**Background**

Logistics firms wrap finished pallets in stretch film at many points in a warehouse. A fixed machine means carrying every load to it; wrapping by hand is slow and hard on backs. They need a self-propelled pallet wrapping robot: a battery cart that drives round a standing load and winds film on it. Staff change often, and the machine moves between buildings, so it must be simple to use and to repair on site. It is a middle-priced product.

**Goals**

- Wrap loads up to 2.0 m tall, pallet included, with 100 mm of film over the top edge, and catch the 144 mm high pallet itself.
- Drive at 50 m/min beside people on foot, and stop before a hard part reaches anyone it touches.
- Take film rolls 500 mm wide, up to 250 mm across and 20 kg, on a 76 mm core.
- Let the operator set film tension up to 90 N, and free the film for threading.
- Wrap 40 full-height loads of 800 x 1,200 mm on one charge.
- Let one person push it clear with the power off.

**Constraints**

- 400 machines a year.
- Indoors, on flat dry concrete, 5 to 40 °C.
- 2.7 m of clear height at work. For moving, two people must bring it under a 2.0 m doorway.
- A free strip 1.5 m wide round the load.
- No more than 350 kg.
- 24 V on board, rated power 350 W; charging from 100-240 V sockets.
- Safety to EN 415-6, with an emergency stop for every drive.
- The maker cuts, folds, welds, machines and paints metal, and assembles electrics. Its suppliers cast, forge, mould, extrude, form plastics, wind springs, cut gears, make circuit boards and sell standard drives.

The designer's answer:

## What a tall load and people on foot ask

The cart pulls film at up to 100 N while it carries a 20 kg roll almost 2 m up. Tipping, front-wheel grip and stopping distance therefore settle the layout. Batteries and steered wheels go in front, driven wheels and mast behind, and the film carriage on the tail.

| Choice | Taken | Alternative, and why it loses |
|---|---|---|
| Following the load | A sprung feeler wheel turns the front wheels | Range sensors and a steering motor: one more drive, and software that must be proven safe |
| Lift | Roller chain and worm gearmotor | A 20 mm screw with 5 mm lead needs 1,000 rpm for 5 m/min; over 1.7 m it whips at about 700 |
| Film tension | Friction brake on a roller | Powered pre-stretch saves film, but adds a motor, gearing and price |
| Doorway | Mast folds forward | A lift-off mast: about 100 kg to hoist, and leads to unplug |

## Steering by touch

The feeler, 375 mm across, sits 730 mm from the kingpin, 63° to the right of straight ahead. Driving straight, it lies 330 mm ahead of the kingpin. The steering spring is then stretched 101 mm at 4.2 N/mm: 420 N on a 79 mm lever, or 33 N·m. The feeler presses the load with 33 / 0.33 = 100 N. Its rod slides 160 mm, so it can roll on the pallet or on the goods.

If the feeler loses the load, the steering swings to its right stop. A 160 N/mm rubber buffer takes 32 J in 20 mm, with 3.2 kN. At worst that puts 5.6 kN on the lower 6205 kingpin bearing, against a static rating of about 7.8 kN.

## Keeping the front wheels down

With 315 kg centred about 150 mm ahead of the rear axle, the front wheels carry 315 x 9.81 x 150 / 605 = 770 N. A full roll takes off 120 N, and 100 N of film pull at 1.97 m another 325 N. About 320 N stays. Steering needs some 180 N of side grip (estimate), a friction of 0.56.

This is why the front wall is a 30 x 200 mm steel bar and not a plate. Its 26 kg supplies 180 N of that load; without it the wheels would slide. It also carries the buffer and the bumper's hinges.

## Traction and stopping

Rolling drag is 335 x 9.81 x 0.02 = 66 N. With the film that makes 166 N, or 25 N·m at 300 mm wheels. A bought 300 W transaxle at 32:1 gives 28 N·m continuously and 80 at peak. At 40 N·m a half shaft's 25 mm end twists at 13 N/mm², before the keyway; the wheel's 1.5 kN, 30 mm out from the shoulder, bends it at 29.

The bumper is a 6 mm polypropylene hoop on two hinges, each with a sprung detent and a switch. From 50 m/min the cart runs 16 mm to trip, 42 mm in 50 ms, and 0.833² / (2 x 3) = 116 mm braking: 174 mm. Straight ahead there are about 204 mm from the hoop to the yoke at the worst steering angle. In a corner, with the wheels at 35°, the centre of the nose's right curve moves 0.9 mm sideways for each millimetre ahead, so the right front closes in 1.3 times as far: 16 + 1.3 x 158 = 221 mm. There the yoke's turned corner leaves only about 150 mm, and even 40 m/min takes 16 + 1.3 x (33 + 74) = 155 mm. The controller must slow further, or the yoke's corners be cut back. Nothing tells it early enough: the switch that counts the laps is covered only from 28° on, where 50 m/min already needs 16 + 1.2 x 158 = 206 mm. A second switch at the spring lever's vane has to allow 50 m/min only nearer to straight ahead than 20°, where 16 + 1.1 x 158 = 190 mm would use up all the room; its angle and its place under the hood's nose are still to be worked out. The gearing would allow 80 m/min, but that needs 380 mm, so the controller is limited to 50. A wire link under the hood frees it for fenced lanes only.

## Lifting without pinning a foot

Carriage and roll weigh about 52 kg, or 510 N. The 120:1 worm gearmotor gives 590 N at the chain continuously and 1,200 N at peak, at 5 m/min. At peak the 20 mm lift shaft twists at 1,200 x 30.5 N·mm, or 23 N/mm². Between gearbox and bearing the chain bends it with 1,200 x 175 x 97 / 272 N·mm, or 95 N/mm². The keyway about doubles that to 190, against some 240 that C45 bears in lasting rotary bending (handbook). The worm locks itself at rest, but shaking can free it and a chain can part, so the trolley needs a catch that stops a fall. What trips it when the chain goes slack, and whether it grips the rails or the mast, is still to be worked out.

The trolley runs on four acetal rollers in two aluminium rails. It only rests on the chain's tongue: the chain can lift it but not press it down. A spring carries 220 N of the weight, so an empty carriage lands on a foot with about 100 N, and a switch reverses the lift.

## Film brake

A coil spring presses a lining, of 36 mm mean radius, on the drum of an 80 mm rubber-covered roller. At the tight end the spring gives 9 mm x 36.2 N/mm = 326 N. With a friction of 0.35, the film feels 326 x 0.35 x 36 / 40 = 103 N. A knurled nut sets this, and a cam lever takes off 11.5 mm of compression for threading.

The spring is this stiff for the lever's sake. One of 15.6 N/mm would set more finely, with 7 N of film tension a turn instead of 17, but it needs 21 mm for the same force, and the lever would leave about 47 N on the film. The cam also keeps the nut's sleeve from turning. With the spring slack and the lining worn by 2 mm, the sleeve can sink 13.5 mm away from it, so its slot is 14 mm deep.

Nothing stops the nut at its tight end yet: the sleeve's thread runs on for 11 mm. Two turns further the spring is compressed by 12 mm, the film feels 137 N, and the lever no longer frees it fully. At 20 mm it would feel 228 N, which takes 228 x 1,970 / 605 = 742 N off the front wheels and lifts them. A ring on the sleeve must stop the nut at 9 mm. Once the lining has worn by 1 mm, 8 mm are left, for 91 N, and it is due for a change.

## Folding the mast

The mast turns on two 22 mm sleeves; two M10 bolts lock it. Folded, its moment is about 460 N·m, held by stop screws 56 mm from the pivot: 460 / 0.056 / 2, plus half the weight, is 4.6 kN a side. Through a sleeve's 283 mm² that is 16 N/mm². Two people holding it 1.5 m out carry about 150 N each. If one slips it can fall on them, so a damper must let it down slowly. On a 150 mm lever it would have to hold 460 / 0.15 = 3.1 kN; its place, stroke and brackets are still to be worked out.

## Materials and processes at 400 a year

| Pieces | Material | Process, and what it asks |
|---|---|---|
| Deck, side plates, skirts, lugs, yoke cheeks | S235 | Laser, some folded, welded; tabs in slots place the main plates |
| Mast cheeks, yoke plate | S355 | Laser, welded; cheek bores reamed in line afterwards |
| Mast channel, trolley, shelf | S235, 3 to 6 mm | Laser and folding |
| Kingpin, front axle | S355 | Turned; weldable |
| Housing, pivots, spindle, studs | 11SMnPb30 | Turned; screwed or pressed, never welded |
| Brake shaft, lift shaft, lever | C45 | Turned or laser-cut; the cam hardened |
| Rails | 6063-T6 | Extruded; alike end for end, so one part serves both sides |
| Hood, pod, cap, control box | ABS, 3 mm | Vacuum-formed and routed; injection tools this size would not pay |
| Bumper hoop | PP | Cut, bent hot |
| Sliders, rollers, core holders | Acetal | Sawn or turned |

Bought: transaxle, gearmotor, wheels, chain, sprockets, bearings, batteries, charger, controllers, switches and beacon.

## Power and leads

Two 12 V 90 Ah batteries stand in series. One lap is about 9.7 m, or 12 s, and a full load takes some 16 laps: 3.1 min at no more than 16 + 5.5 + 1 + 2 = 24.5 A for traction, lift, wheel brake and logic, or 1.27 Ah. From 72 usable Ah that is 56 loads, or 45 if the whole lap averaged 40 m/min.

Both drives take their plus behind one contactor. The stop button and bumper switches lie in its coil circuit, so they cut traction and lift without the processor, and the wheel brake closes. The tiller's lead runs through the hollow kingpin. Leads to the mast have a loop at the fold, and a cable chain follows the carriage.

## Assembly and service

1. Weld, machine and coat the chassis; fit bumper hinges, transaxle, wheels and yoke.
2. Fit feeler, power units and batteries.
3. Build the mast lying down, with rails, trolley, chain and control box; then hang it on its sleeves.
4. Add the film carriage, hood, tiller and bumper hoop.

A hatch in the mast cover, under the hood, reaches chain tensioner, chain clamp and lower limit switch.

## Check against the brief

| Target | Verdict |
|---|---|
| 2.0 m load, 100 mm over the top, pallet caught | Met: between the limit switches, film reaches from about 108 to 2,208 mm |
| 50 m/min; stop within the bumper | Speed met on the straight. Stopping on the hoop there: 174 of 204 mm by calculation, to be tested. Missed in corners, at 221 mm where about 150 are free, until the cart slows enough for them. Missed at the feeler wheel, which has no switch: it needs a switched guard that gives 174 mm ahead of its tyre, and how this clears the load as the arm swings is still to be worked out |
| Film roll | Met: 13 mm clear of the brake roller, and 3 mm past the top plate as it is lowered on |
| 90 N film tension | 103 N by calculation; to be tested |
| Freeing the film | Met up to 103 N: there the spring is compressed by 9 mm, which leaves 2.5 of the cam's 11.5 for tolerances. Missed when the nut is turned well past that, until a ring stops it |
| 40 loads a charge | 45 to 56 by calculation; to be tested |
| Push by hand | About 62 N of rolling drag without a roll, brake released by its lever under the hood; drag and reach to be tested |
| 2.7 m height; 2.0 m doorway | Met: 2.46 m with the carriage at the top, 2.53 m with its brake lever raised as well; about 1.14 m folded |
| 1.5 m strip | Met along a face, 1.21 m driving straight; corners to be tested |
| 350 kg | Met as drawn: 315 kg. The changes asked for here have 35 kg left; total and front-wheel load to be weighed with them |
| 24 V, 350 W | 24 V met. 350 W met only as output: 28 x 5.56 + 590 x 0.083 = 205 W. Motor nameplates add up to 400 W, and 24.5 A would draw 588 W from the batteries. Question to the buyer: which of these does the 350 W limit? |
| 100-240 V charging | Met: charger on board |
| 5 to 40 °C | To be tested, above all the power units under the hood |
| EN 415-6 | Emergency stop cuts both drives. Missed while nothing catches a falling carriage or slows a falling mast; the rest to be assessed |
| Middle price | Not costed |
| Simple to use and to repair on site | Not shown: threading, starting and changing worn parts have to be tried with new staff |

Weak spots, accepted where no change is named:

- With a full roll the carriage lands on a foot with about 300 N, so safety is missed there. A soft switched strip under the shelf must turn the lift round first. It has to give way for as long as the lift runs on at 83 mm/s, and to fit into the 40 mm that the shelf's lips keep from the floor; its thickness is still to be worked out.
- A restart with the carriage at the top and full tension leaves little front grip. The controller therefore starts there with no more than 0.1 m/s². With the mass centred about 0.75 m up (estimate), this takes 335 x 0.1 x 750 / 605 = 42 N off the front wheels, where 0.5 m/s² would take 208. Some 280 N stays, and steering needs a friction of 0.65: to be tested.
- Without pre-stretch the machine uses more film.
- The bumper guards nose and front flanks, not the tail, where stopping in time is missed. It needs a light switched one too, behind the roll and below the film, and a reverse speed that stops within it; its shape, its travel and that speed are still to be worked out. The reverse button bridges the front switches and must not bridge this one. Driving straight, the feeler's tyre runs 39 mm ahead of the hoop on the load side.
- The rear feet clear the floor by 12 mm, so thresholds are out.

The model that follows doesn't have the tension nut's stop ring, the trolley's catch, the mast's damper, the switch for corners, the feeler wheel's guard, the strip under the shelf and the tail's bumper. They hold up its release.

design.py (build123d, millimetres) builds the pieces and their assembly, and ends with product, the parts list, where each made piece names the folder of its shop programs. Its other words: bodies: what moves as one, the first standing still; joins: how the copies of a body hold; joints: a tree, each at 0 in the pose drawn; stops: copies that meet at the end of a range; couples: gears, screws, belts and cables; followers: pushed along until they touch; rolls: how it runs on the floor; springs: their two ends; cables: drawn only; order: each copy with the way it comes from, and how far; show: about six seconds of the product at work; along: threaded on before the wire is fixed; carries: the load of its use; yearly: how many are made in a year; spec: the ratings, loads, sizes and flows of such a product; drives: what moves each axis; tools: tool points with their payload. Part 1 of 6:

FILE: design.py
"""Self-propelled pallet wrapper with a mechanical film brake. +x is the tail, -y the left side, the origin lies under the rear axle."""
import functools
import math

from build123d import *


X, Y, Z = Vector(1, 0, 0), Vector(0, 1, 0), Vector(0, 0, 1)
SIDES = (-1, 1)  # left, right
CLEAR = {3: 3.4, 4: 4.5, 5: 5.5, 6: 6.6, 8: 9, 10: 11, 12: 13.5}  # clearance holes by thread
LEAD = 0.5  # lead-in chamfer
PRESS, SEAT_FIT = 0.05, 0.02  # interference of a press fit, and of a bearing's outer ring; pressed inner rings, spring pins and clinched parts are drawn at their nominal size
WIDE_WASHER, GUIDE_WASHER, THICK_WASHER, TOOTHED_WASHER = (6.4, 18, 1.6), (8.4, 24, 2), (13, 35, 5), (5.3, 10, 0.6)  # DIN 9021 M6 and M8, DIN 6340 M12, DIN 6798 A M5
CLINCH = {4: (5.4, 7.9, 2), 5: (6.4, 8.7, 2), 6: (8.7, 11, 4)}  # self-clinching nuts: hole, body, height
GROMMET, SMALL_GROMMET, END_FITTING, PEG_GROMMET = (30, 24), (20, 15), (26, 20), (14, 8.5)  # hole, bore
FLANGE_ROOM = 10  # a hole is this much wider where it clears a grommet
GUIDE_D, ROD_TAP, GUIDE_BUSH = 14, 26, (14.07, 16, 12, 22, 1)  # an h9 bar, the depth of the holes in its ends, and its flanged bush: bore as pressed, outside, length, flange and its thickness
BEARINGS = {"608": (8, 22, 7), "6001": (12, 28, 8), "6204": (20, 47, 14), "6205": (25, 52, 15)}  # bore, outside, width

# Wheels
AXLE_Z, REAR_Y, REAR_RIM_D, SPOKES, TYRE_W = 150, 335, 222, 5, 50
REAR_HUB_D, REAR_HUB_Y, REAR_BORE, REAR_THREAD_L = 62, (305, 343), 25, 25
REAR_KEY = (8, 7, 32)  # DIN 6885 A
FRONT_Z, FRONT_Y, FRONT_RIM_D = 100, 112, 142
HUB_D, HUB_W, RIM_T, RIB_T = 58, 48, 6, 6
FEELER_D, FEELER_W, FEELER_RIM_D, FEELER_RIBS, FEELER_Z = 375, 90, 200, 6, 180

# Chassis
PLATE_T, CHEEK_T, SKIRT_T = 10, 8, 3
DECK_Z, SILL_Z, SIDE_Y = 222, 20, 280  # deck's underside, chassis' lower edge, side plates' inner faces
DECK_TOP = DECK_Z + PLATE_T
CHASSIS_X = (-466, 140)
FRONT_WALL_X, REAR_WALL_X = -432, CHASSIS_X[1] - CHEEK_T  # front faces
FRONT_BAR, LEAD_HOLE_D, LEAD_HOLE_Y = (30, 200), 12, 180  # the front wall is a flat bar; the bumper switches' leads pass through it
KINGPIN_X = -605
DECK_EDGE = [(-705, 45, 40), (-640, 105, 60), (-540, 112, 60), (CHASSIS_X[0], 190, 40), (CHASSIS_X[0], 292, 10), (-448, 325, 10), (-190, 343, 10), (-160, 290, 10), (CHASSIS_X[1], 290)]
FORK_Y, FORK_Z, MAST_GAP_Z = 148, 48, 96  # rear wall: fork opening below, gap for the mast's foot above
SKIRT_FRONT, SKIRT_TAIL, SKIRT_TOP, SKIRT_RIB_X = (CHASSIS_X[0], 332), (-72, 360), 204.9, -185
FOOT_X, FOOT_Y, FOOT_CORNER = (70, 188), (FORK_Y, 290), 32
TOE = [(166, SILL_Z), (CHASSIS_X[1], 72)]  # the side plates run out over the feet
CHEEK_X, CHEEK_TOP, CHEEK_KNEE_Z = (-10, 130), 748, 480
BULKHEAD_Y, BULKHEAD_TOP, BULKHEAD_NOTCH = 235, 440, (70, 300)  # the notch, half width and bottom, clears the mast's hatch
TENON_L, TENON_H, TENON_PLAY = 30, 8, 0.2  # tabs that locate the plates in the deck for welding
SIDE_TENON_X, CHEEK_TENON_X, REAR_TENON_Y, BULKHEAD_TENON_Y = (-300, 60), (0, 90), (-200, 200), (-180, 180)
WALL_SCREW_YZ = (-162, 64)
DECK_CABLE_XY, EARTH_XY = [(-92, -235), (-380, 235), (95, 200)], (50, 165)
AXLE_TUBE_D, AXLE_PAD, AXLE_BOLTS = 50, (90, 36), [(x, s * 235) for s in SIDES for x in (-30, 30)]
GEARCASE_R, GEARCASE_W, MOTOR_XZ, MOTOR_D, MOTOR_L, PARK_D, PARK_L = 56, 84, (-135, 140), 100, 165, 103, 45
RELEASE, RELEASE_HUB_D, RELEASE_RANGE, RELEASE_Y = (16, 6, 130), 40, 15, -GEARCASE_W / 2 - MOTOR_L - PARK_L  # the brake's hand lever: width, thickness, length
INTERLOCK, INTERLOCK_R, INTERLOCK_PIN, INTERLOCK_TRAVEL = (20, 16, 10), 32, (3, 11), 2  # the switch beside that lever, and its plunger

# Hood: its feature lines, a point for each station from the nose round the side to the tail
HOOD_T, HOOD_RIM_Z, HOOD_FOOT_Z, HOOD_ARCH_R = 3, 205, 150, 158
HOOD_CHIN = [(-476, HOOD_RIM_Z), (-800, 258)]
HOOD_GAP_X, HOOD_GAP_Y, HOOD_GAP_LOW_Y, HOOD_GAP_STEP_Z = -120, 190, 150, 340
HOOD_NOTCH = (-450, 70, 275)  # for the feeler arm, with 5 degrees more for its buffer's stroke: rear end, inner end, top
HOOD_SCREW, HOOD_TAB = (262, 258), (20, 45, 12)  # y and z of the two screws in the tail; their tabs' width, foot and reach above the screw
HOOD_PEG, HOOD_BLOCK, HOOD_BLOCK_Z = (-370, 308), (20, 10), (DECK_TOP + 6, DECK_TOP + 36)  # x and y of the two pegs under the front; their blocks' width and reach inboard of them
LAMP_YZ, LAMP_D = (232, 246), 8  # the charger's lamp in the tail
HOOD_FOOT = [(-762, 0), (-757, 100), (-732, 187), (-683, 254), (-602, 300), (-500, 327), (-380, 345), (-240, 357), (-100, 365), (40, 369), (110, 370), (148, 363), (159, 328), (160, 230), (160, 0)]
HOOD_SHOULDER = [(-703, 0, 388), (-698, 90, 388), (-677, 167, 389), (-635, 228, 394), (-567, 266, 404), (-480, 288, 421), (-370, 300, 445), (-240, 305, 474), (-100, 303, 502), (25, 296, 527), (85, 290, 538), (116, 283, 542), (125, 258, 543), (126, 185, 543), (126, 0, 543)]
HOOD_RIDGE = [(-660, 0, 440), (-656, 72, 438), (-638, 132, 437), (-600, 178, 444), (-542, 205, 459), (-465, 222, 477), (-365, 234, 500), (-240, 243, 527), (-100, 250, 550), (20, 254, 567), (75, 254, 574), (103, 249, 577), (111, 228, 578), (112, 165, 578), (112, 0, 578)]
HOOD_GUTTER = [(-630, 0, 453), (-627, 45, 452), (-613, 84, 452), (-580, 112, 459), (-528, 128, 472), (-457, 139, 488), (-362, 149, 510), (-240, 158, 535), (-105, 164, 554), (5, 164, 566), (45, 160, 570), (65, 150, 572), (72, 135, 572), (73, 95, 572), (73, 0, 572)]
HOOD_STRIPE = [(-612, 0, 464), (-610, 37, 463), (-598, 68, 466), (-569, 93, 473), (-521, 109, 484), (-453, 121, 500), (-360, 131, 521), (-240, 140, 546), (-110, 146, 564), (-10, 144, 572), (25, 137, 574), (42, 125, 575), (48, 110, 575), (49, 75, 575), (49, 0, 575)]
HOOD_CROWN = [(-540, 0, 484), (-539, 12, 484), (-532, 24, 486), (-514, 35, 491), (-475, 43, 500), (-418, 49, 513), (-335, 54, 532), (-225, 57, 554), (-110, 58, 569), (-30, 58, 575), (-5, 56, 576), (7, 51, 576), (12, 43, 576), (13, 28, 576), (13, 0, 576)]
HOOD_INSET = [6, 6, 6, 6, 6, 6, 6, 7, 8, 8, 8, 6, 2, 0, 0]  # flank behind nose band and wheel flare
HOOD_LEAN = [0.2, 0.2, 0.18, 0.13, 0.08, 0.05, 0.035, 0.03, 0.03, 0.03, 0.03, 0.055, 0.075, 0.08, 0.08]
HOOD_BLENDS = [8, 8, 60, 60, 16, 30, 10, 10]  # reach of the blend at each line, from the ledge up
# the ledge over nose band and wheel flare: station, height, and how far along and up its inner edge lies
HOOD_LEDGE = [(0, 328, 0, 9), (0.5, 328, 0, 9), (1, 328, 0, 9), (1.5, 329, 0, 9), (2, 330, 0, 9), (2.5, 331, 0, 9), (3, 332, 0, 9), (3.5, 334, 0, 9), (4, 336, 0, 9), (4.5, 338, 0, 9),
              (4.9, 340, 0, 9), (5.15, 341, 0.01, 9), (5.3, 340, 0.04, 8), (5.4, 326, 0.07, 4), (5.5, 296, 0.07, 3), (5.65, 248, 0.07, 3), (5.8, 200, 0.07, 3), (5.95, 176, 0.05, 6),
              (6.2, 172, 0, 9), (6.5, 172, 0, 9), (6.8, 176, -0.05, 8), (7, 196, -0.1, 8), (7.2, 246, -0.11, 10), (7.5, 298, -0.11, 15), (7.9, 344, -0.1, 22), (8.3, 374, -0.08, 28),
              (8.8, 400, -0.05, 35), (9.3, 416, -0.02, 40), (9.8, 425, 0, 43), (10.3, 429, 0, 45), (10.7, 430, 0, 45), (11, 430, 0, 45), (11.3, 430, 0, 45), (11.7, 430, 0, 45),
              (12.2, 430, 0, 45), (12.7, 430, 0, 45), (13.2, 430, 0, 45), (13.6, 430, 0, 45), (14, 430, 0, 45)]

# Bumper
BAND_T, BAND_Z, BAND_Y, BAND_X, BAND_R = 6, (22, 149), 338, (-1085, -478), 310
BAND_SCREWS = [(x, z) for x in (-586, -505) for z in (48, 123)]
NOSE_SCREW_ANGLE = 40  # to the right of straight ahead
BAND_MIDDLE = sum(BAND_Z) / 2
BRACKET_T, BRACKET_X, BRACKET_H, BRACKET_LIP = 4, -602, 120, 16
HINGE_X, HINGE_Y, HINGE_SWING, HINGE_PLAY = -520, 308, 25, 0.5  # an upright hinge behind each end of the band
LUG_R, LUG_Y = 14, (-58, -70)  # a lug's eye, and its inner edge at the hinge and at the front wall, from the hinge
HINGE_STOP_R, DETENT_R, DETENT_HOLE = 30, 45, 5  # inboard of the hinge: a screw's head in a curved slot, and a sprung ball in a hole
DETENT, DETENT_GAP = (12, 26, 8, 2.5), 1  # ball plunger: thread, length, ball, stroke; its nose over the bracket
TRIP_R, TRIP_SPAN, TRIP_LIFT, TRIP_RAMP = 70, 62, 2.5, 30  # the bracket's cam: a notch in an arc about the hinge
SWITCH_ROLLER, SWITCH_STEM, SWITCH_OUT, SWITCH_NECK, SWITCH_BODY, SWITCH_TRAVEL = (10, 4), (8, 26), 14, 32, (26, 30), (-1, 4)  # of its 5 mm, 1 is taken up in the notch; it opens 0.8 further in
SWITCH_Y, SWITCH_Z = HINGE_Y - TRIP_R + TRIP_LIFT - SWITCH_ROLLER[0] / 2 - SWITCH_OUT, BAND_MIDDLE + (BRACKET_H - BRACKET_T) / 2  # the barrel's nose
SWITCH_ARM_Y, SWITCH_SLOT = SWITCH_Y - 15, 4

# Batteries and power units
BATTERY, BATTERY_X, BATTERY_Y, POST_D, POST_H = (306, 169, 205), -297, 84.6, 17, 18
TRAY_T, TRAY_LIP, STRAP_W, STRAP_BOLT_Y = 3, 40, 40, 195
BATTERY_PLAY, STRAP_GAP, STRAP_PAD, SIDE_PAD = 4, 7, 10, (30, 140, 6)  # sponge strips fill the room round and over the cases, which are 2 over or under size
POST_XY, TERMINAL = (120, 50), (32, 24, 16, 30)  # a post on its battery; its booted clamp's diameter, height, spout and reach
PLUG, PLUG_YZ, PLUG_PITCH, PLUG_POLES, PLUG_OUT = (48, 37, 16), (104, 340), 19, 16, 33  # the two-pole battery connector on the bulkhead
UNIT_EAR, UNIT_EAR_T = 14, 4
CONTROLLER, DRIVER, CHARGER, CONTACTOR, FUSE, BRANCHES, STRIP = (72, 130, 48), (72, 90, 36), (78, 160, 58), (46, 50, 62), (28, 50, 30), (34, 62, 32), (32, 126, 36)
STRIP_WAYS = [(x, 10 * k - 54) for x in (-7, 7) for k in range(9)]
LIFT_WAY, MINUS_STUD = -9, 24  # off the middle of their terminal blocks: the fuse block's way for the lift, and the controller's minus
UNITS = {"controller": (CONTROLLER, (-98, -128), 0), "driver": (DRIVER, (-240, -245), 90), "charger": (CHARGER, (-175, 248), 90), "contactor": (CONTACTOR, (-98, -6), 0),
         "fuse": (FUSE, (-120, 74), 0), "branches": (BRANCHES, (-118, 160), 0), "strip": (STRIP, (-78, 132), 0)}  # size, place, turn
INLET_YZ, INLET_CUT, INLET_PITCH = (215, 160), (28, 20), 40  # IEC 60320 C14 flange inlet
SENSOR_D, SENSOR_L, SENSOR_GAP, TAB_T, TAB_W = 12, 45, 2, 4, 30  # M12 x 1 barrels

# Steering: sizes about the kingpin, -x ahead
STEER_ANGLE, STEER_RANGE = 42, 84  # at rest the spring holds it at the right stop
YOKE_Z, YOKE_Y, YOKE_NOSE = 204, 37, -150
YOKE_HALF = YOKE_Y + CHEEK_T
YOKE_TOP = YOKE_Z + PLATE_T
YOKE_CHEEK = [(25, YOKE_Z), (-205, YOKE_Z, 60), (-270, 130, 50), (-250, 25, 50), (-50, 25, 60), (25, 85, 30)]
HORN_ANGLE, HORN_L, HORN_W = 63, 300, 60  # the feeler arm points this far right of straight ahead
STOP_R, STOP_D = 85, 20  # the left stop, which is reached only by hand and against the spring
STOP_ANGLE = 180 - STEER_ANGLE + STEER_RANGE + math.degrees(math.asin((YOKE_HALF + STOP_D / 2) / STOP_R))
BUFFER, BUFFER_PLATE, BUFFER_STUD, BUFFER_YZ = (50, 50), 2.5, (10, 28), (230, 190)
STRIKER_X = FRONT_WALL_X - BUFFER[1]
KING_SEATS, KING_BORE, KING_SPIGOT_D, KING_COLLAR_D, KING_SPACER_D, KING_FLAT = (226, 285), 10, 30, 45, 32, 10.5
HOUSING_D, HOUSING_FLANGE_D, HOUSING_PCD, HOUSING_TOP = 64, 100, 82, 300
LEVER_Z, LEVER_R, LEVER_ANGLE, LEVER_END_R = 303, 80, 25, 14
VANE_R, VANE_ANGLE, LAP_ANGLE, LAP_TRIP, LAP_SLOT = 70, 30, 132, 14, 16  # the lap switch stands LAP_ANGLE round from the lever, clear of the spring
LEVER_TOP, LAP_Z = LEVER_Z + PLATE_T, LEVER_Z + PLATE_T / 2
KING_TOP = LEVER_TOP + 27
ANCHOR_XY, STEER_POST, TILLER_POST, HOOK_AT, HOOK_SLEEVE = (-450, -270), (12, 30), (10, 30), 22, (12.2, 20, 19)
STEER_SPRING = dict(wire=4.5, outer=36, coils=32, free=230)
AXLE_D = 25

# Tiller
TILLER_TUBE, TILLER_X, TILLER_Z, KNEE_Z, KNEE_ANGLE, KNEE_R, TILLER_L = (30, 60, 2), -240, 200, 610, 45, 90, 470
TUBE_R = 4  # corners of rectangular tube
TILLER_PIVOT, TILLER_RANGE, PIVOT_D, TILLER_HUB_D = (-190, 95), 45, 16, 28
GUSSET_T, GUSSET = 5, [(-252, 400, 5), (-228, 400, 5), (-218, 250, 150), (-160, 170, 60), (-160, 62, 28), (-252, 62, 45)]
PIN_D, PIN_GROOVE_D, PIN_R, PIN_ANGLE, PIN_Y = 12, 8, 55, 25, 74
TILLER_ANCHOR = (-80, 150)
TILLER_SPRING = dict(wire=3, outer=24, coils=22, free=122)
LOOP_D, LOOP_WALL, LOOP_R, LOOP = 22, 2, 50, [(30, -25), (222, -25), (128, -205), (30, -205)]  # across, and down from the tip
HEAD_H, HEAD_SCREWS = 20, [(s * 20, -14) for s in SIDES]

# Feeler: radii from the kingpin
ARM_TUBE, ARM_R, ARM_RISE, ARM_SLOPE, ARM_BEND_R, ARM_BOLTS, ARM_ACCESS_D = (30, 50, 2.5), (170, 400), 82, 33, 90, (200, 270), 18
FEELER_R, BLOCK_W, BLOCK_Z = 730, 50, (290, 355)
ROD_D, ROD_TOP, ROD_COLLAR, CLAMP_Z = 24, 455, (28, 230), 340
KNOB_D, KNOB_H = 60, 25

# Mast
MAST_X, MAST_Y, MAST_Z, MAST_T, COVER_T, SEAM_X = (-45, 140), 118, (107, 2338), 3, 2, 15
MAST_HEEL = (60, 260)  # the foot is cut back to clear the axle
MAST_IN, WEB_X = MAST_Y - MAST_T, MAST_X[1] - MAST_T
FOLD_X, FOLD_Z, LOCK_X, FOLD_RANGE = 34, 717, 113, 90
FOLD_PIN_D, FOLD_FIT, PIVOT_NUT_D = 22, 0.06, 35  # a sleeve under each front screw reaches through cheek, wall and pad
CHEEK_Y = MAST_Y + 1 + CHEEK_T / 2
FOLD_STOP_R, FOLD_STOP = 56, (20, 20)  # a set screw in each cheek, behind the pivot
FOLDED_LOCK_Z = FOLD_Z - (LOCK_X - FOLD_X)  # with the mast folded, this hole under the pivot takes the lock bolt
PAD_Z, LOCK_HOLES = (FOLDED_LOCK_Z - 20, FOLD_Z + 30), [(LOCK_X, FOLD_Z), (FOLD_X, FOLDED_LOCK_Z)]
MAST_RIB_T, MAST_RIB_Z, MAST_RIB_LIP, COVER_SCREW = 5, (262, 1280, 2309), 29, (75, 20)
RIB_WINDOW, RIB_CABLE = (30, 24), (-5, -60)
COVER_CABLE_Z, BOX_CABLE_XZ, POD_CABLE_XZ = 500, (-12, 1210), (45, 1962)
HATCH_Y, HATCH_Z, HATCH_LAP = 65, (303, 479), 16  # under the hood: for the tensioner, the chain clamp and the lower limit switch
HATCH_SCREWS = [(0, HATCH_Z[0] + HATCH_LAP / 2), (0, HATCH_Z[1] - HATCH_LAP / 2)]
DRIVER_D, LIMIT_ACCESS_D = 9, 36  # holes for a driver, and under the pod for the upper limit switch
KEEPER, KEEPER_Z, KEEPER_SCREWS = (18, 32), (2210, 2305), [(-8, 2295), (6, 2264), (6, 2225)]
RAIL_H, RAIL_T, RAIL_Y, RAIL_WEB_Y, RAIL_LIP_Y = 43, 5, (46, 96), (68, 74.5), 64
RAIL_SCREW_Y, RAIL_SCREW_Z = 55, [162 + 300 * k for k in range(8)]
LIFT_RANGE = (-390, 1230)
CHAIN_PITCH, CHAIN_LINKS, CHAIN_ROLLER, CHAIN_W, CHAIN_H, CHAIN_BORE, TEETH, TOOTH_W = 12.7, 312, 8.51, 17, 11.8, 4.5, 15, 7.2  # ISO 606 08B-1, with hollow pins
PITCH_R = CHAIN_PITCH / 2 / math.sin(math.pi / TEETH)
DRIVE_X, DRIVE_Z, SHAFT_D, SHAFT_Y, LIFT_KEY = 80, 2248, 20, (-226, 113), (6, 6, 22)
IDLER_Z = DRIVE_Z - (CHAIN_LINKS - TEETH) / 2 * CHAIN_PITCH
GEARBOX_Y, GEARBOX_W, GEARBOX_PCD, WORM_OFFSET, LIFT_MOTOR_D, LIFT_MOTOR_Z = -175, 78, 75, 40, 80, (1990, 2160)
UCFL_PITCH, UCFL_T = 90, 12  # UCFL204 bearing unit
FORK_T, FORK_W, FORK_GAP, FORK_LIFT = 4, 35, 32, 41  # chain tensioner, with more take-up than two pairs of links
LIMIT_X, LIMIT_TAB_Y, LIMIT_TAB_FOOT = 100, -34, 80

# Pod, cap and beacon
SHELL_T, POD_EDGE_R = 3, 12
POD_SIDE = [(-MAST_Y, 1920), (-346, 1958, 80), (-264, 2326, 14), (-MAST_Y, 2334)]
POD_PLAN = [(-MAST_Y, 92.5), (-265, 76), (-350, 58)]  # half width by y
POD_X = sum(MAST_X) / 2
POD_BRACKET_X, POD_LIP, POD_SCREW = (10, 125), 40, (POD_X + 10, 26)
CAP_Z, CAP_DRAFT, CAP_SIDE = 2318, 1.5, [(MAST_Y + SHELL_T, 2344, 7), (-257, 2370, 45), (-270.5, 2318)]
BEACON_D, BEACON_X, BEACON_Z, BEACON_FOOT, BEACON_PITCH = 70, -86, (2280, 2325, 2367, 2410), (54, 2238), 30

# Control box
BOX_Z, BOX_CORNER, BOX_TAIL_X, BOX_RIGHT, KEYPAD_TURN, BOX_DRAFT, BOX_R = (1066, 1484), (-103, -218), 135, (-62, 100), 14, 1.5, (22, 12)
NICHE_X, NICHE_Y, NICHE_KNEE_X, NICHE_TAIL_Y = 20, -180, 85, -218  # the cable chain hangs in this corner
FRAME_T, FRAME_Z, BOX_FOOT_Z, BOX_FOOT_X, BOX_SCREWS = 2, (1090, 1460), (1076, 1474), 96, [(68, 1440), (68, 1340), (68, 1110)]
GLAND_XZ = (68, 1405)
KEYPAD, KEYPAD_T, KEYPAD_AT, KEYPAD_R, WINDOW = (187, 356), 1.5, 128, 8, (144, 318)
KEYPAD_SCREWS = [(s * 82, v) for s in SIDES for v in (-166, 0, 166)]
KEY_H, KEY_SLANT, KEY_GAP, KEY_PROUD, KEY_DRAFT, FOIL_T, LENS_LAP = 26, 5, 0.5, 0.8, 30, 0.3, 3
# keys: across, up, width, and which way the left and the right edge lean
KEYS = [*((u, v, w, a, b) for v in (137, 90, -67) for u, w, a, b in ((-43, 28, 1, 1), (0, 36, 1, -1), (43, 28, -1, -1))),
        (-38, 57, 28, 1, 1), (38, 57, 28, -1, -1), (-32, 24, 28, 1, 1), (32, 24, 28, -1, -1), (-32, -21, 18, 1, 0), (32, -21, 18, 0, -1)]
SELECTOR, SELECTOR_D, DISPLAY_V, DISPLAY = (0, 48), 22, -21, (38.5, 20)
SWITCHES = [key[:2] for key in KEYS] + [SELECTOR]
KEY_LAMPS = [(u, v + 8) for u, v, *_ in KEYS if v > 0 or u and v < DISPLAY_V]  # in all keys but the arrows and stop
OPERATOR_V, OPERATOR_U, OPERATOR_HOLE, LEGEND = -137, (-44, 0, 44), 22.3, 50  # 22 mm operators
BOARD, BOARD_V, BOARD_T, BOARD_GAP = (136, 240), 35, 1.6, 6  # its switches, 8 high, end 0.3 under the keys
BOARD_STUDS = [(s * 60, v) for s in SIDES for v in (114, 40, -44)] + [(s * 23.5, -80) for s in SIDES]
SOCKETS = {"trunk": (-36, -34), "beacon": (-48, -8), "upper limit": (-48, 8), "lower limit": (-44, -52), "photocell": (-44, 122), "stop": (-37, -77), "power": (0, -77), "key": (37, -77)}  # on the board's back
POCKET_T, POCKET_W, POCKET_H, POCKET_DEPTH, POCKET_AT, POCKET_NOTCH = 1.5, 220, 352, (35, 75), 176, (140, 66, 135)
POCKET_SCREWS, POCKET_STUDS = ([(s * 85, v) for s in SIDES] for v in (148, -148))

# Trolley and film carriage
TROLLEY_T, TROLLEY_X, TROLLEY_Y, TROLLEY_Z = 6, (146, 191), 100, (452, 1030)
ROLLER_D, ROLLER_Y, ROLLER_SEAT_Y, ROLLER_Z = 32, (RAIL_WEB_Y[1] + 1.5, 94), 86, (540, 950)  # the rail's web keeps each roller on its bearing
ROLLER_X = (MAST_X[1] + RAIL_T + ROLLER_D / 2, MAST_X[1] + RAIL_H - RAIL_T - ROLLER_D / 2)  # the lower pair leans on the rails' feet, the upper on their lips
SLIDER, SLIDER_X, SLIDER_Z, SLIDER_PITCH = (30, 23, 50), MAST_X[1] + RAIL_H / 2, (610, 880), 26
SHIM_T = 2  # nominal; the fitter takes 1 to 3, for 0.5 between slider and rail
TONGUE_T, TONGUE_X, TONGUE_Z, CLAMP_W, SLOT_W = 8, (86, 155), (836, 896), 20, 11  # the mast's slot is too narrow for a finger
TONGUE_Y = -(CHAIN_W + TONGUE_T) / 2
TONGUE_SCREWS = [(TONGUE_Y, sum(TONGUE_Z) / 2 + 20 * k) for k in (-1, 0, 1)]
FLOAT_BLOCK, FLOAT_BLOCK_Y, FLOAT_ROD_Y, SEAT_SWITCH_Y = (25, 50), -5, 4, -20  # the trolley only rests on the tongue's block
FLOAT_TRAVEL, FLOAT_SPAN, RELIEF_L = 25, 200, 80  # how far it can stay behind, the span of its bushes, and its spring's fitted length
RELIEF_SPRING = dict(wire=3, outer=24, coils=18, free=125)  # 220 N, of the empty carriage's 300
FLOAT_X = TONGUE_X[1] + FLOAT_BLOCK[0] / 2
FLOAT_LUG_Z = [TONGUE_Z[1] + GUIDE_BUSH[4] - drop for drop in (0, FLOAT_SPAN)]  # undersides
FLOAT_ROD_Z = (FLOAT_LUG_Z[1] - RELIEF_L, TONGUE_Z[1] + GUIDE_BUSH[2] + FLOAT_TRAVEL)
CARRIAGE_T, CARRIAGE_Y, CARRIAGE_TOP = 5, 102, 995
CARRIAGE_X = TROLLEY_X[1] + CARRIAGE_T
CARRIAGE_BOLTS = [(s * 66, z) for s in SIDES for z in (555, 945)]
CARRIAGE_HOLES, CARRIAGE_SLOTS, BOSS = [(0, 580), (0, 690)], [(78, 505), (78, 730)], (66, 96, 866)
SHELF_Z, SHELF_X, SHELF_Y, SHELF_LIP = 460, 412, (-109, 122), 30
LIP_HOLES = [(x, SHELF_Z - 20) for x in (CARRIAGE_X + 12, SHELF_X - 12)]
SPINDLE_XY, BRAKE_XY, IDLER_XY = (368, -68), (290, 92), (386, 88)  # a roll of 250 clears both rollers
TOP_Z, TOP_LIP_Z, TOP_SCREWS = 1005, 962, [(s * 40, 976) for s in SIDES]
SPINDLE_D, SPINDLE_STEP_Z, SPINDLE_TOP, CONE, CORE_GUIDE_D = 25, 762, 832, (84, 56, 50), 74  # for a 76 mm film core
CORE_FLATS, CORE_TURN = 66, 25
BRAKE_D, BRAKE_TUBE, BRAKE_Z, BRAKE_SHAFT_D, BRAKE_SHAFT_TOP, BRAKE_FLAT, PLUG_L = 80, (70, 2.5), (470, 1000), 30, 1078, 10, 30
NECK_D, DISC_D, DISC_Z, LINING_T, DISC_T = 72, 95, (1037, 1047), 3, 8
NECK_BUSH, NECK_PCD, HUB_BORE, DRUM_SEAT, DRUM_FLAT = (40, 44, 20), 58, 27, 36, 16  # the roller's hub runs in a bush on the top plate
BRAKE_SPRING = dict(wire=5, outer=40, coils=4.1, free=58)  # 68 N of film tension as drawn, 103 N at the nut's tight end; there it is compressed by 9, less than the cam takes off
SPRING_Z = (DISC_Z[1] + LINING_T + DISC_T, 1110)
NUT_D, NUT_H, SLEEVE_D, SLEEVE_PITCH, SLEEVE_Z, SLEEVE_HEAD, SLEEVE_SLOT, CAM_Z = 42, 18, 27, 1.5, 1096, (33, 16), 14, 1150
STEM_D, STEM_Z, STEM_SLOT_Z, CAM_PIN_Z, CAM_T, CAM_TURN, CAM_RANGE = 20, (1055, 1092, 1207), 1140, 1194, 6, 41, 60
CAM = [(22, CAM_Z - CAM_PIN_Z, 2), (-12, CAM_Z - CAM_PIN_Z, 3), (-30, -13, 8), (-20, 12, 8), (-20, 26, 2), (-34, 26, 2), (-34, 34, 2), (-4, 34, 8)]
CAM_STOP_R, CAM_STOP = 17, (4, 16)  # spring pins that meet the stem at both ends of the lever's swing
HANDLE_ANGLE, HANDLE_W, HANDLE_OFFSET, HANDLE_L, GRIP_L = 38, 16, 24, 202, 125
IDLER_TUBE, IDLER_TUBE_Z, IDLER_ROD_D = (32, 2.5), (468, 997), 15
EYE_T, EYE_X, EYE_Y, EYE_TOP, EYE, EYE_SCREW_Z = 3, 221, 80, 1136, (30, 20, 58), (1090, 1122)
HANGER_Z, HOSE_D, HOSE_X, HOSE_Y, HOSE_TOP = 990, 20, (48, 168), -147, (-159, 1360)  # the cable chain; y and z of its upper end


def level(z):
    return Plane.XY.offset(z)


def across(x):
    return Plane.YZ.offset(x)


def side(y):
    """x and z at that y; it looks toward -y."""
    return Plane.XZ.offset(-y)


def at(x, y, z, way=Z):
    """A place whose own z points the given way."""
    return Plane((x, y, z), x_dir=Y if abs(way.X) > 0.9 else X, z_dir=way).location


def polar(r, angle):
    return r * math.cos(math.radians(angle)), r * math.sin(math.radians(angle))


def outline(plane, *points, grow=0):
    """A sketch through points; a third number rounds that corner."""
    with BuildSketch(plane) as sketch:
        Polygon(*[p[:2] for p in points], align=None)
        for p in points:
            if len(p) > 2:
                fillet(sketch.vertices().sort_by_distance(p[:2])[0], p[2])
        if grow:
            offset(amount=grow, kind=Kind.INTERSECTION)
    return sketch.sketch


def oblong(plane, a, b, r=0):
    """A rectangle from a[0] to a[1] and from b[0] to b[1]."""
    return outline(plane, *[(u, v, r) if r else (u, v) for u, v in ((a[0], b[0]), (a[1], b[0]), (a[1], b[1]), (a[0], b[1]))])


def both(size, middle=0):
    return middle - size / 2, middle + size / 2


def mirrored(points, axis=1):
    """Half an outline and its mirror image."""
    return [*points, *[tuple(-v if k == axis else v for k, v in enumerate(p)) for p in points[::-1]]]


def rounds(plane, d, *places):
    with BuildSketch(plane) as sketch:
        with Locations(*places):
            Circle(d / 2)
    return sketch.sketch


def pierce(sketch, depth=3000):
    """Cuts the sketch out, depth to both sides of its plane."""
    extrude(sketch, depth, both=True, mode=Mode.SUBTRACT)


def folded(plane, t, r, *points):
    """The section of a bent sheet: one face runs through points, the metal lies to their left, r is the inside radius."""
    path = [Vector(*p) for p in points]
    ways = [(b - a).normalized() for a, b in zip(path, path[1:])]
    near, far = [], []
    for p, a, b in zip(path, ways[:1] + ways, ways + ways[-1:]):
        q, turn = p + Z.cross(a + b) * (t / (1 + a.dot(b))), a.cross(b).Z
        radii = [(r + t,), (r,)] if turn > 0.01 else [(r,), (r + t,)] if turn < -0.01 else [(), ()]
        near.append((p.X, p.Y, *radii[0]))
        far.append((q.X, q.Y, *radii[1]))
    return outline(plane, *near, *far[::-1])


def turned(*points):
    """Half the section of a round piece about z, as (diameter, z); a third number chamfers that corner."""
    with BuildSketch(Plane.XZ) as sketch:
        Polygon(*[(p[0] / 2, p[1]) for p in points], align=None)
        for p in points:
            if len(p) > 2:
                chamfer(sketch.vertices().sort_by_distance((p[0] / 2, p[1]))[0], p[2])
    return sketch.sketch


def hexagon(plane, flats):
    with BuildSketch(plane) as sketch:
        RegularPolygon(flats / 2, 6, major_radius=False)
    return sketch.sketch


def tube_section(plane, size):
    with BuildSketch(plane) as sketch:
        RectangleRounded(size[0], size[1], TUBE_R)
        RectangleRounded(size[0] - 2 * size[2], size[1] - 2 * size[2], TUBE_R - size[2], mode=Mode.SUBTRACT)
    return sketch.sketch


def bent_line(plane, r, *points):
    with BuildLine(plane) as line:
        FilletPolyline(*points, radius=r)
    return line.wire()


def keyseat(plane, key):
    with BuildSketch(plane) as sketch:
        SlotOverall(key[2], key[0], rotation=90)
    return sketch.sketch


def flatted(plane, d, flat):
    """A round hole with one flat toward +x."""
    with BuildSketch(plane) as sketch:
        Circle(d / 2)
        with Locations((flat + d / 2, 0)):
            Rectangle(d, d, mode=Mode.SUBTRACT)
    return sketch.sketch


def tenons(plane, edge, *places):
    """Tabs on a plate's edge, which lies on the deck's top or underside."""
    with BuildSketch(plane) as sketch:
        with Locations(*[(u, edge + (TENON_H if edge == DECK_Z else -TENON_H) / 2) for u in places]):
            Rectangle(TENON_L, TENON_H)
    return sketch.sketch


# Frames of the moving groups
STEER = Location((KINGPIN_X, 0, 0), (0, 0, -STEER_ANGLE))
HORN = Rot(0, 0, 180 - HORN_ANGLE)  # +x runs out along the feeler arm
ARM = STEER * HORN
SPRING_LEVER = STEER * Rot(0, 0, LEVER_ANGLE)
TIP = Plane((TILLER_X + polar(TILLER_L, 90 - KNEE_ANGLE)[0], 0, KNEE_Z + polar(TILLER_L, 90 - KNEE_ANGLE)[1]), x_dir=Y, z_dir=(polar(1, 90 - KNEE_ANGLE)[0], 0, polar(1, 90 - KNEE_ANGLE)[1]))
HEAD_SEAT = side(-TILLER_TUBE[0] / 2).location  # the tube's underside, from the tip
KEYPAD_WAY = Vector(*polar(1, -KEYPAD_TURN))
BOX_MIDDLE = Vector(*BOX_CORNER, sum(BOX_Z) / 2)
FACE = Plane(BOX_MIDDLE + KEYPAD_WAY * KEYPAD_AT, x_dir=KEYPAD_WAY, z_dir=KEYPAD_WAY.cross(Z))  # the keypad's face
FRONT_WAY = (Vector(*BOX_CORNER) - Vector(*BOX_RIGHT)).normalized()
FRONT = Plane(BOX_MIDDLE - FRONT_WAY * POCKET_AT, x_dir=FRONT_WAY, z_dir=FRONT_WAY.cross(Z))  # the box's face under the pocket
CAM_FRAME = Location((*BRAKE_XY, 0), (0, 0, CAM_TURN))
STOP_XY = (KINGPIN_X + polar(STOP_R, STOP_ANGLE)[0], polar(STOP_R, STOP_ANGLE)[1])
HOUSING_SCREWS = [polar(HOUSING_PCD / 2, 45 + 90 * k) for k in range(4)]
NECK_SCREWS = [polar(NECK_PCD / 2, 90 + 120 * k) for k in range(3)]
GEARBOX_SCREWS = [(DRIVE_X + polar(GEARBOX_PCD / 2, 45 + 90 * k)[0], DRIVE_Z + polar(GEARBOX_PCD / 2, 45 + 90 * k)[1]) for k in range(4)]
UCFL_BOLTS = [(DRIVE_X, z) for z in both(UCFL_PITCH, DRIVE_Z)]
UNIT_AT = {name: Location((*xy, DECK_TOP), (0, 0, turn)) for name, (size, xy, turn) in UNITS.items()}
UNIT_SCREWS = [UNIT_AT[name] * Pos(0, s * (size[1] + UNIT_EAR) / 2, UNIT_EAR_T) for name, (size, xy, turn) in UNITS.items() for s in SIDES]
PIN_XZ = [(TILLER_PIVOT[0] + polar(PIN_R, 90 + PIN_ANGLE + a)[0], TILLER_PIVOT[1] + polar(PIN_R, 90 + PIN_ANGLE + a)[1]) for a in (0, TILLER_RANGE / 2, TILLER_RANGE)]
CHAIN_X = DRIVE_X + PITCH_R
CLAMP_SCREWS = [(CHAIN_X, IDLER_Z + (math.ceil((TONGUE_Z[0] + 4 - IDLER_Z) / CHAIN_PITCH) + k) * CHAIN_PITCH) for k in range(4)]  # through four of the chain's pins
LIMIT_Z = (TONGUE_Z[0] + LIFT_RANGE[0] + 10, TONGUE_Z[1] + LIFT_RANGE[1] - 10)


# ---------------------------------------------------------------- chassis
def make_deck():
    with BuildPart() as deck:
        extrude(outline(level(DECK_Z), *mirrored(DECK_EDGE)), PLATE_T)
        pierce(oblong(level(0), (MAST_X[0], 2 * MAST_X[1]), both(2 * MAST_Y + 2), 5))  # the mast's foot swings through here
        pierce(rounds(level(0), HOUSING_D + 0.4, (KINGPIN_X, 0)))
        pierce(rounds(level(0), 8, *[(KINGPIN_X + x, y) for x, y in HOUSING_SCREWS], *[(BATTERY_X, s * STRAP_BOLT_Y) for s in SIDES]))
        pierce(rounds(level(0), STOP_D + 0.4, STOP_XY))
        pierce(rounds(level(0), CLEAR[10], *AXLE_BOLTS))
        pierce(rounds(level(0), GROMMET[0], *DECK_CABLE_XY))
        pierce(rounds(level(0), 5, EARTH_XY, *[tuple(place.position)[:2] for place in UNIT_SCREWS]))
        pierce(rounds(level(0), PEG_GROMMET[0], *mirrored([HOOD_PEG])))
        swing = (DECK_TOP - MOTOR_XZ[1]) * math.tan(math.radians(RELEASE_RANGE))
        pierce(oblong(level(0), both(RELEASE[0] + swing + 8, MOTOR_XZ[0] - swing / 2), both(RELEASE[1] + 8, RELEASE_Y - RELEASE[1] / 2), 3))
        long, thick, thin = (size + 2 * TENON_PLAY for size in (TENON_L, PLATE_T, CHEEK_T))
        with BuildSketch(level(DECK_Z)):  # slots for the plates' tabs
            with Locations(*mirrored([(x, SIDE_Y + PLATE_T / 2) for x in SIDE_TENON_X])):
                Rectangle(long, thick)
            with Locations(*mirrored([(x, CHEEK_Y) for x in CHEEK_TENON_X])):
                Rectangle(long, thin)
            with Locations(*[(REAR_WALL_X + CHEEK_T / 2, y) for y in REAR_TENON_Y], *[(MAST_X[0] - CHEEK_T / 2, y) for y in BULKHEAD_TENON_Y]):
                Rectangle(thin, long)
        extrude(amount=PLATE_T, mode=Mode.SUBTRACT)
    return deck.part


def make_side_plate():
    with BuildPart() as plate:
        extrude(outline(side(0), (CHASSIS_X[0], SILL_Z), *TOE, (CHASSIS_X[1], DECK_Z), (CHASSIS_X[0], DECK_Z)), PLATE_T / 2, both=True)
        extrude(tenons(side(0), DECK_Z, *SIDE_TENON_X), PLATE_T / 2, both=True)
        gap = AXLE_TUBE_D / 2 + 2  # the axle goes in from below
        pierce(outline(side(0), (-gap, 0), (gap, 0), (gap, AXLE_Z + gap, gap - 2), (-gap, AXLE_Z + gap, gap - 2)))
    return plate.part


def make_front_wall():
    """Carries the steering's buffer and the bumper's hinges, and keeps the steered wheels loaded against the film's pull at the top of a tall load."""
    with BuildPart() as wall:
        extrude(oblong(across(FRONT_WALL_X), both(2 * SIDE_Y), (DECK_Z - FRONT_BAR[1], DECK_Z)), FRONT_BAR[0])
        pierce(rounds(across(0), BUFFER_STUD[0], BUFFER_YZ))
        pierce(rounds(across(0), LEAD_HOLE_D, *[(s * LEAD_HOLE_Y, SWITCH_Z) for s in SIDES]))
    return wall.part


def make_hinge_lug():
    """Built about the right hinge. The upper lug takes the stop screw, the lower one the ball plunger."""
    with BuildPart() as lug:
        edge, wall, inside = CHASSIS_X[0] - HINGE_X, FRONT_WALL_X - HINGE_X, SIDE_Y - HINGE_Y
        extrude(outline(level(0), (-LUG_R, LUG_Y[0], 10), (wall, LUG_Y[1]), (wall, inside), (edge, inside), (edge, inside + PLATE_T), (LUG_R, 0), (-LUG_R, 0)), PLATE_T / 2, both=True)
        extrude(rounds(level(0), 2 * LUG_R, (0, 0)), PLATE_T / 2, both=True)
        pierce(rounds(level(0), GUIDE_BUSH[1], (0, 0)))
        pierce(rounds(level(0), 6, (0, -HINGE_STOP_R)))
        pierce(rounds(level(0), DETENT[0], (0, -DETENT_R)))
    return lug.part


def make_switch_arm():
    """Its slot centres a bumper switch in the cam's notch."""
    with BuildPart() as arm:
        tip = HINGE_X - (TAB_W + SWITCH_SLOT) / 2
        extrude(outline(side(0), *mirrored([(FRONT_WALL_X, TAB_W / 2), (tip, TAB_W / 2, 10)])), PLATE_T / 2, both=True)
        with BuildSketch(side(0)):
            with Locations((HINGE_X, 0)):
                SlotCenterToCenter(SWITCH_SLOT, SENSOR_D + 0.5)
        extrude(amount=PLATE_T, both=True, mode=Mode.SUBTRACT)
    return arm.part


def make_rear_wall():
    with BuildPart() as wall:
        gap = MAST_Y + 6
        half = [(FORK_Y, FORK_Z, 8), (FORK_Y, SILL_Z), (SIDE_Y, SILL_Z), (SIDE_Y, DECK_Z), (gap, DECK_Z), (gap, MAST_GAP_Z, 8)]
        extrude(outline(across(REAR_WALL_X), *mirrored(half, 0)), CHEEK_T)
        extrude(tenons(across(REAR_WALL_X), DECK_Z, *REAR_TENON_Y), CHEEK_T)
        pierce(rounds(across(0), 5, WALL_SCREW_YZ))
        pierce(oblong(across(0), both(INLET_CUT[0], INLET_YZ[0]), both(INLET_CUT[1], INLET_YZ[1]), 2))
        pierce(rounds(across(0), 3, *[(y, INLET_YZ[1]) for y in both(INLET_PITCH, INLET_YZ[0])]))
    return wall.part

def make_skirt(hand):
    with BuildPart() as skirt:
        extrude(folded(level(SILL_Z), SKIRT_T, SKIRT_T, SKIRT_TAIL, SKIRT_FRONT, (SKIRT_FRONT[0], SIDE_Y + PLATE_T)), SKIRT_TOP - SILL_Z)
        slant = Vector(*SKIRT_TAIL) - Vector(*SKIRT_FRONT)
        pierce(rounds(Plane((0, SKIRT_TAIL[1] + 5, AXLE_Z), x_dir=slant, z_dir=slant.cross(Z)), 2 * HOOD_ARCH_R, (0, 0)), 50)
        if hand < 0:
            mirror(about=Plane.XZ, mode=Mode.REPLACE)
    return skirt.part


def make_skirt_rib():
    """Stands square behind the skirt."""
    slope = (SKIRT_TAIL[1] - SKIRT_FRONT[1]) / (SKIRT_TAIL[0] - SKIRT_FRONT[0])
    reach = SKIRT_FRONT[1] + slope * (SKIRT_RIB_X - SKIRT_T / 2 - SKIRT_FRONT[0]) - SKIRT_T * math.hypot(1, slope)
    with BuildPart() as rib:
        extrude(oblong(across(0), (SIDE_Y + PLATE_T, reach), (SILL_Z + 10, HOOD_RIM_Z - 10)), SKIRT_T / 2, both=True)
    return rib.part


def make_foot():
    with BuildPart() as foot:
        (x0, x1), half = FOOT_X, (FOOT_Y[1] - FOOT_Y[0]) / 2 + 4
        extrude(outline(level(SILL_Z), *mirrored([(x0, half, 5), (x1 - FOOT_CORNER / 2, half, 5), (x1, half - FOOT_CORNER, 8)])), -CHEEK_T)
    return foot.part


def make_mast_cheek():
    with BuildPart() as cheek:
        extrude(outline(side(0), (MAST_X[0], DECK_TOP), (CHEEK_X[1], DECK_TOP), (CHEEK_X[1], CHEEK_TOP, 16), (CHEEK_X[0], CHEEK_TOP, 16), (CHEEK_X[0], CHEEK_KNEE_Z + 40, 30), (MAST_X[0], CHEEK_KNEE_Z, 30)), CHEEK_T / 2, both=True)
        extrude(tenons(side(0), DECK_TOP, *CHEEK_TENON_X), CHEEK_T / 2, both=True)
        pierce(rounds(side(0), FOLD_PIN_D, (FOLD_X, FOLD_Z)))
        pierce(rounds(side(0), FOLD_STOP[0], (FOLD_X + FOLD_STOP_R, FOLD_Z)))
        pierce(rounds(side(0), 10.5, (LOCK_X, FOLD_Z)))
    return cheek.part


def make_bulkhead():
    """Ties the cheeks together and stops the mast upright."""
    with BuildPart() as bulkhead:
        extrude(outline(across(MAST_X[0]), *mirrored([(BULKHEAD_Y, DECK_TOP), (BULKHEAD_Y, DECK_TOP + 30, 10), (MAST_Y + 22, BULKHEAD_TOP, 10)], 0)), -CHEEK_T)
        extrude(tenons(across(MAST_X[0]), DECK_TOP, *BULKHEAD_TENON_Y), -CHEEK_T)
        pierce(oblong(across(0), both(2 * BULKHEAD_NOTCH[0]), (BULKHEAD_NOTCH[1], 2 * BULKHEAD_TOP), 8))
        pierce(rounds(across(0), 3, *[(PLUG_YZ[0], z) for z in both(PLUG_PITCH, PLUG_YZ[1])]))
        pierce(rounds(across(0), 14, *[(s * COVER_SCREW[0], MAST_RIB_Z[0] + COVER_SCREW[1]) for s in SIDES]))
    return bulkhead.part


def make_stop_pin():
    with BuildPart() as pin:
        extrude(rounds(level(YOKE_Z + 1), STOP_D, (0, 0)), DECK_TOP + 6 - YOKE_Z - 1)
    return pin.part


def make_anchor_post():
    with BuildPart() as post:
        extrude(rounds(level(DECK_TOP), STOP_D, (0, 0)), LEVER_TOP - DECK_TOP)
        pierce(rounds(level(LEVER_TOP), 10, (0, 0)), 26)
    return post.part


def make_sensor_stand():
    """Its slot moves the lap switch's point 6 degrees each way, for small or very large loads."""
    with BuildPart() as stand:
        height, half = LAP_Z - DECK_TOP, (TAB_W + LAP_SLOT) / 2
        extrude(outline(across(0), *mirrored([(half, 0), (half, height + TAB_W / 2, 10)], 0)), TAB_T)
        with BuildSketch(across(0)):
            with Locations((0, height)):
                SlotCenterToCenter(LAP_SLOT, SENSOR_D + 0.5)
        extrude(amount=TAB_T, mode=Mode.SUBTRACT)
    return stand.part


def make_sensor_tab():
    with BuildPart() as tab:
        height = WEB_X - LIMIT_X
        extrude(outline(across(0), *mirrored([(LIMIT_TAB_FOOT / 2, 0), (TAB_W / 2, height + TAB_W / 2, 10)], 0)), TAB_T)
        pierce(rounds(across(0), SENSOR_D + 0.5, (0, height)))
    return tab.part


def make_battery_tray():
    with BuildPart() as tray:
        x = BATTERY[0] / 2 + TRAY_T + BATTERY_PLAY
        extrude(folded(side(0), TRAY_T, TRAY_T, (-x, TRAY_LIP), (-x, 0), (x, 0), (x, TRAY_LIP)), BATTERY_Y + BATTERY[1] / 2 - 10, both=True)
    return tray.part


def make_battery_strap():
    with BuildPart() as strap:
        y, top = BATTERY_Y + BATTERY[1] / 2 + BATTERY_PLAY, TRAY_T + BATTERY[2] + STRAP_GAP
        extrude(folded(across(0), TRAY_T, TRAY_T, *mirrored([(-STRAP_BOLT_Y - 14, 0), (-y, 0), (-y, top)], 0)), STRAP_W / 2, both=True)
        pierce(rounds(level(0), CLEAR[8], *[(0, s * STRAP_BOLT_Y) for s in SIDES]))
    return strap.part


# ---------------------------------------------------------------- hood
def along(rows, t):
    """The point at station t on the fair curve through rows, which crosses the centre line squarely at both ends."""
    def row(k):
        p = Vector(*rows[-k if k < 0 else min(k, 2 * len(rows) - 2 - k)])
        return p if 0 <= k < len(rows) else Vector(p.X, -p.Y, p.Z)
    k = min(int(t), len(rows) - 2)
    s, (a, b, c, d) = t - k, (row(k + i) for i in (-1, 0, 1, 2))
    m, n = [(r - p).normalized() * 2 / (1 / (q - p).length + 1 / (r - q).length) for p, q, r in ((a, b, c), (b, c, d))]
    return b * (2 * s**3 - 3 * s * s + 1) + m * (s**3 - 2 * s * s + s) + c * (3 * s * s - 2 * s**3) + n * (s**3 - s * s)


def between(values, t):
    k = min(int(t), len(values) - 2)
    return values[k] + (values[k + 1] - values[k]) * (t - k)


def hood_wall(t, z, flank):
    """The hood's side at station t and height z: the nearly upright band and flare, or the flank that curves in to the shoulder."""
    foot, top = along(HOOD_FOOT, t), along(HOOD_SHOULDER, t)
    way, high = Vector(top.X - foot.X, top.Y - foot.Y), top.Z - HOOD_FOOT_Z
    inset = between(HOOD_LEAN, t) * (z - HOOD_FOOT_Z)
    if flank:
        inset += between(HOOD_INSET, t) + (way.length - between(HOOD_LEAN, t) * high - between(HOOD_INSET, t)) * ((z - HOOD_FOOT_Z) / high) ** 3
    return foot + way.normalized() * inset + Z * z


def hood_section(t, z, shift, rise):
    """From the foot up to the crown at one station: straight legs, and at each corner a blend of three points."""
    top, ridge, gutter, stripe, crown = (along(line, t + shift) for line in (HOOD_SHOULDER, HOOD_RIDGE, HOOD_GUTTER, HOOD_STRIPE, HOOD_CROWN))
    waist = max(z + rise, HOOD_LEDGE[0][1] + HOOD_LEDGE[0][3])  # the flank's upper lines run on level where the ledge dips
    flank = [hood_wall(t + shift, h, 1) for h in (z + rise, (z + rise + 2 * waist) / 3 + (top.Z - waist) * 0.3, waist + (top.Z - waist) * 0.68)]
    corners = [hood_wall(t, HOOD_FOOT_Z, 0), hood_wall(t, z, 0), *flank, top, ridge, gutter, stripe, crown]
    points = [corners[0]]
    for a, b, c, reach in zip(corners, corners[1:], corners[2:], HOOD_BLENDS):
        d = min(reach, 0.45 * (a - b).length, 0.45 * (c - b).length)
        p, q = b + (a - b).normalized() * d, b + (c - b).normalized() * d
        points += [p, (p + b * 2 + q) / 4, q]
    return points + [crown]


@functools.cache
def hood_body(wall=0):
    """The hood as a solid, lofted strip by strip between its feature lines; with wall, the room inside it."""
    columns = [hood_section(*row) for row in HOOD_LEDGE]
    lines = []
    for k in range(len(columns[0])):
        below, above = [(k, k + 1), (k - 1, k), (k - 1, k + 1)][k % 3]
        line = []
        for i, column in enumerate(columns):
            p = column[k]
            run = Y if i == 0 else -Y if i == len(columns) - 1 else (p - columns[i - 1][k]).normalized() + (columns[i + 1][k] - p).normalized()
            p += run.cross(column[above] - column[below]).normalized() * wall
            line.append(Vector(p.X, p.Y, p.Z if k else HOOD_FOOT_Z - wall))
        lines.append(Edge.make_spline(line, [Y * line[1].Y, Y * -line[-2].Y], parameters=list(range(len(line))), scale=False))
    faces = [Shell.make_loft([Wire([line]) for line in lines[k:k + 2 + k % 3]]).face() for k in range(len(lines) - 1) if k % 3 < 2]
    faces += [face.mirror(Plane.XZ) for face in faces]
    faces += [Face(Wire([lines[0], lines[0].mirror(Plane.XZ)])), Face.make_surface_from_curves(lines[-1], lines[-1].mirror(Plane.XZ))]
    return Solid(Shell(faces)).fix()


@functools.cache
def hood_inside(start, way):
    """The hood's inner face where a ray from start meets it, looking outward."""
    point, normal = max(hood_body(HOOD_T).find_intersection_points(Axis(start, way)), key=lambda hit: hit[0].dot(Vector(way)))
    return Plane(point, x_dir=Z.cross(normal), z_dir=normal)


def hood_seat(hand):
    """Where a screw holds the tail."""
    return hood_inside((0, hand * HOOD_SCREW[0], HOOD_SCREW[1]), tuple(X))


def lamp_seat():
    return hood_inside((0, *LAMP_YZ), tuple(X))


def block_seat(hand):
    """Where a block is glued into the flank."""
    return hood_inside((HOOD_PEG[0], 0, sum(HOOD_BLOCK_Z) / 2), tuple(Y * hand))


def block_place(hand):
    """Over the peg, with x square to the flank."""
    return Plane((HOOD_PEG[0], hand * HOOD_PEG[1], 0), x_dir=block_seat(hand).x_dir.cross(Z), z_dir=Z)


def make_hood_block():
    """Carries the hood's front on a peg."""
    with BuildPart() as block:
        width, reach = HOOD_BLOCK
        extrude(oblong(side(0), (-reach, 6 * reach), HOOD_BLOCK_Z), width / 2, both=True)
        glued = Plane(block_place(1).location.inverse() * block_seat(1).location)
        split(bisect_by=glued.offset(-0.15), keep=Keep.BOTTOM)
        pierce(rounds(level(HOOD_BLOCK_Z[0]), 6, (0, 0)), 20)
    return block.part


def make_hood_tab():
    """The screw's seat lies over the origin and looks along x."""
    with BuildPart() as tab:
        lean, (width, foot, over), z = math.asin(hood_seat(1).z_dir.Z), HOOD_TAB, HOOD_SCREW[1]
        root = (z - DECK_TOP) * math.tan(lean)
        extrude(folded(side(0), TAB_T, TAB_T, (root - foot, DECK_TOP), (root, DECK_TOP), (-over * math.sin(lean), z + over * math.cos(lean))), width / 2, both=True)
        pierce(rounds(Plane((0, 0, z), z_dir=(math.cos(lean), 0, math.sin(lean))), CLINCH[6][0], (0, 0)), 10)
    return tab.part


# The gap for mast and cable chain runs at 45 degrees through top and tail
GAP_PLANE = Plane((0, 0, 0), x_dir=X - Z, z_dir=X + Z)
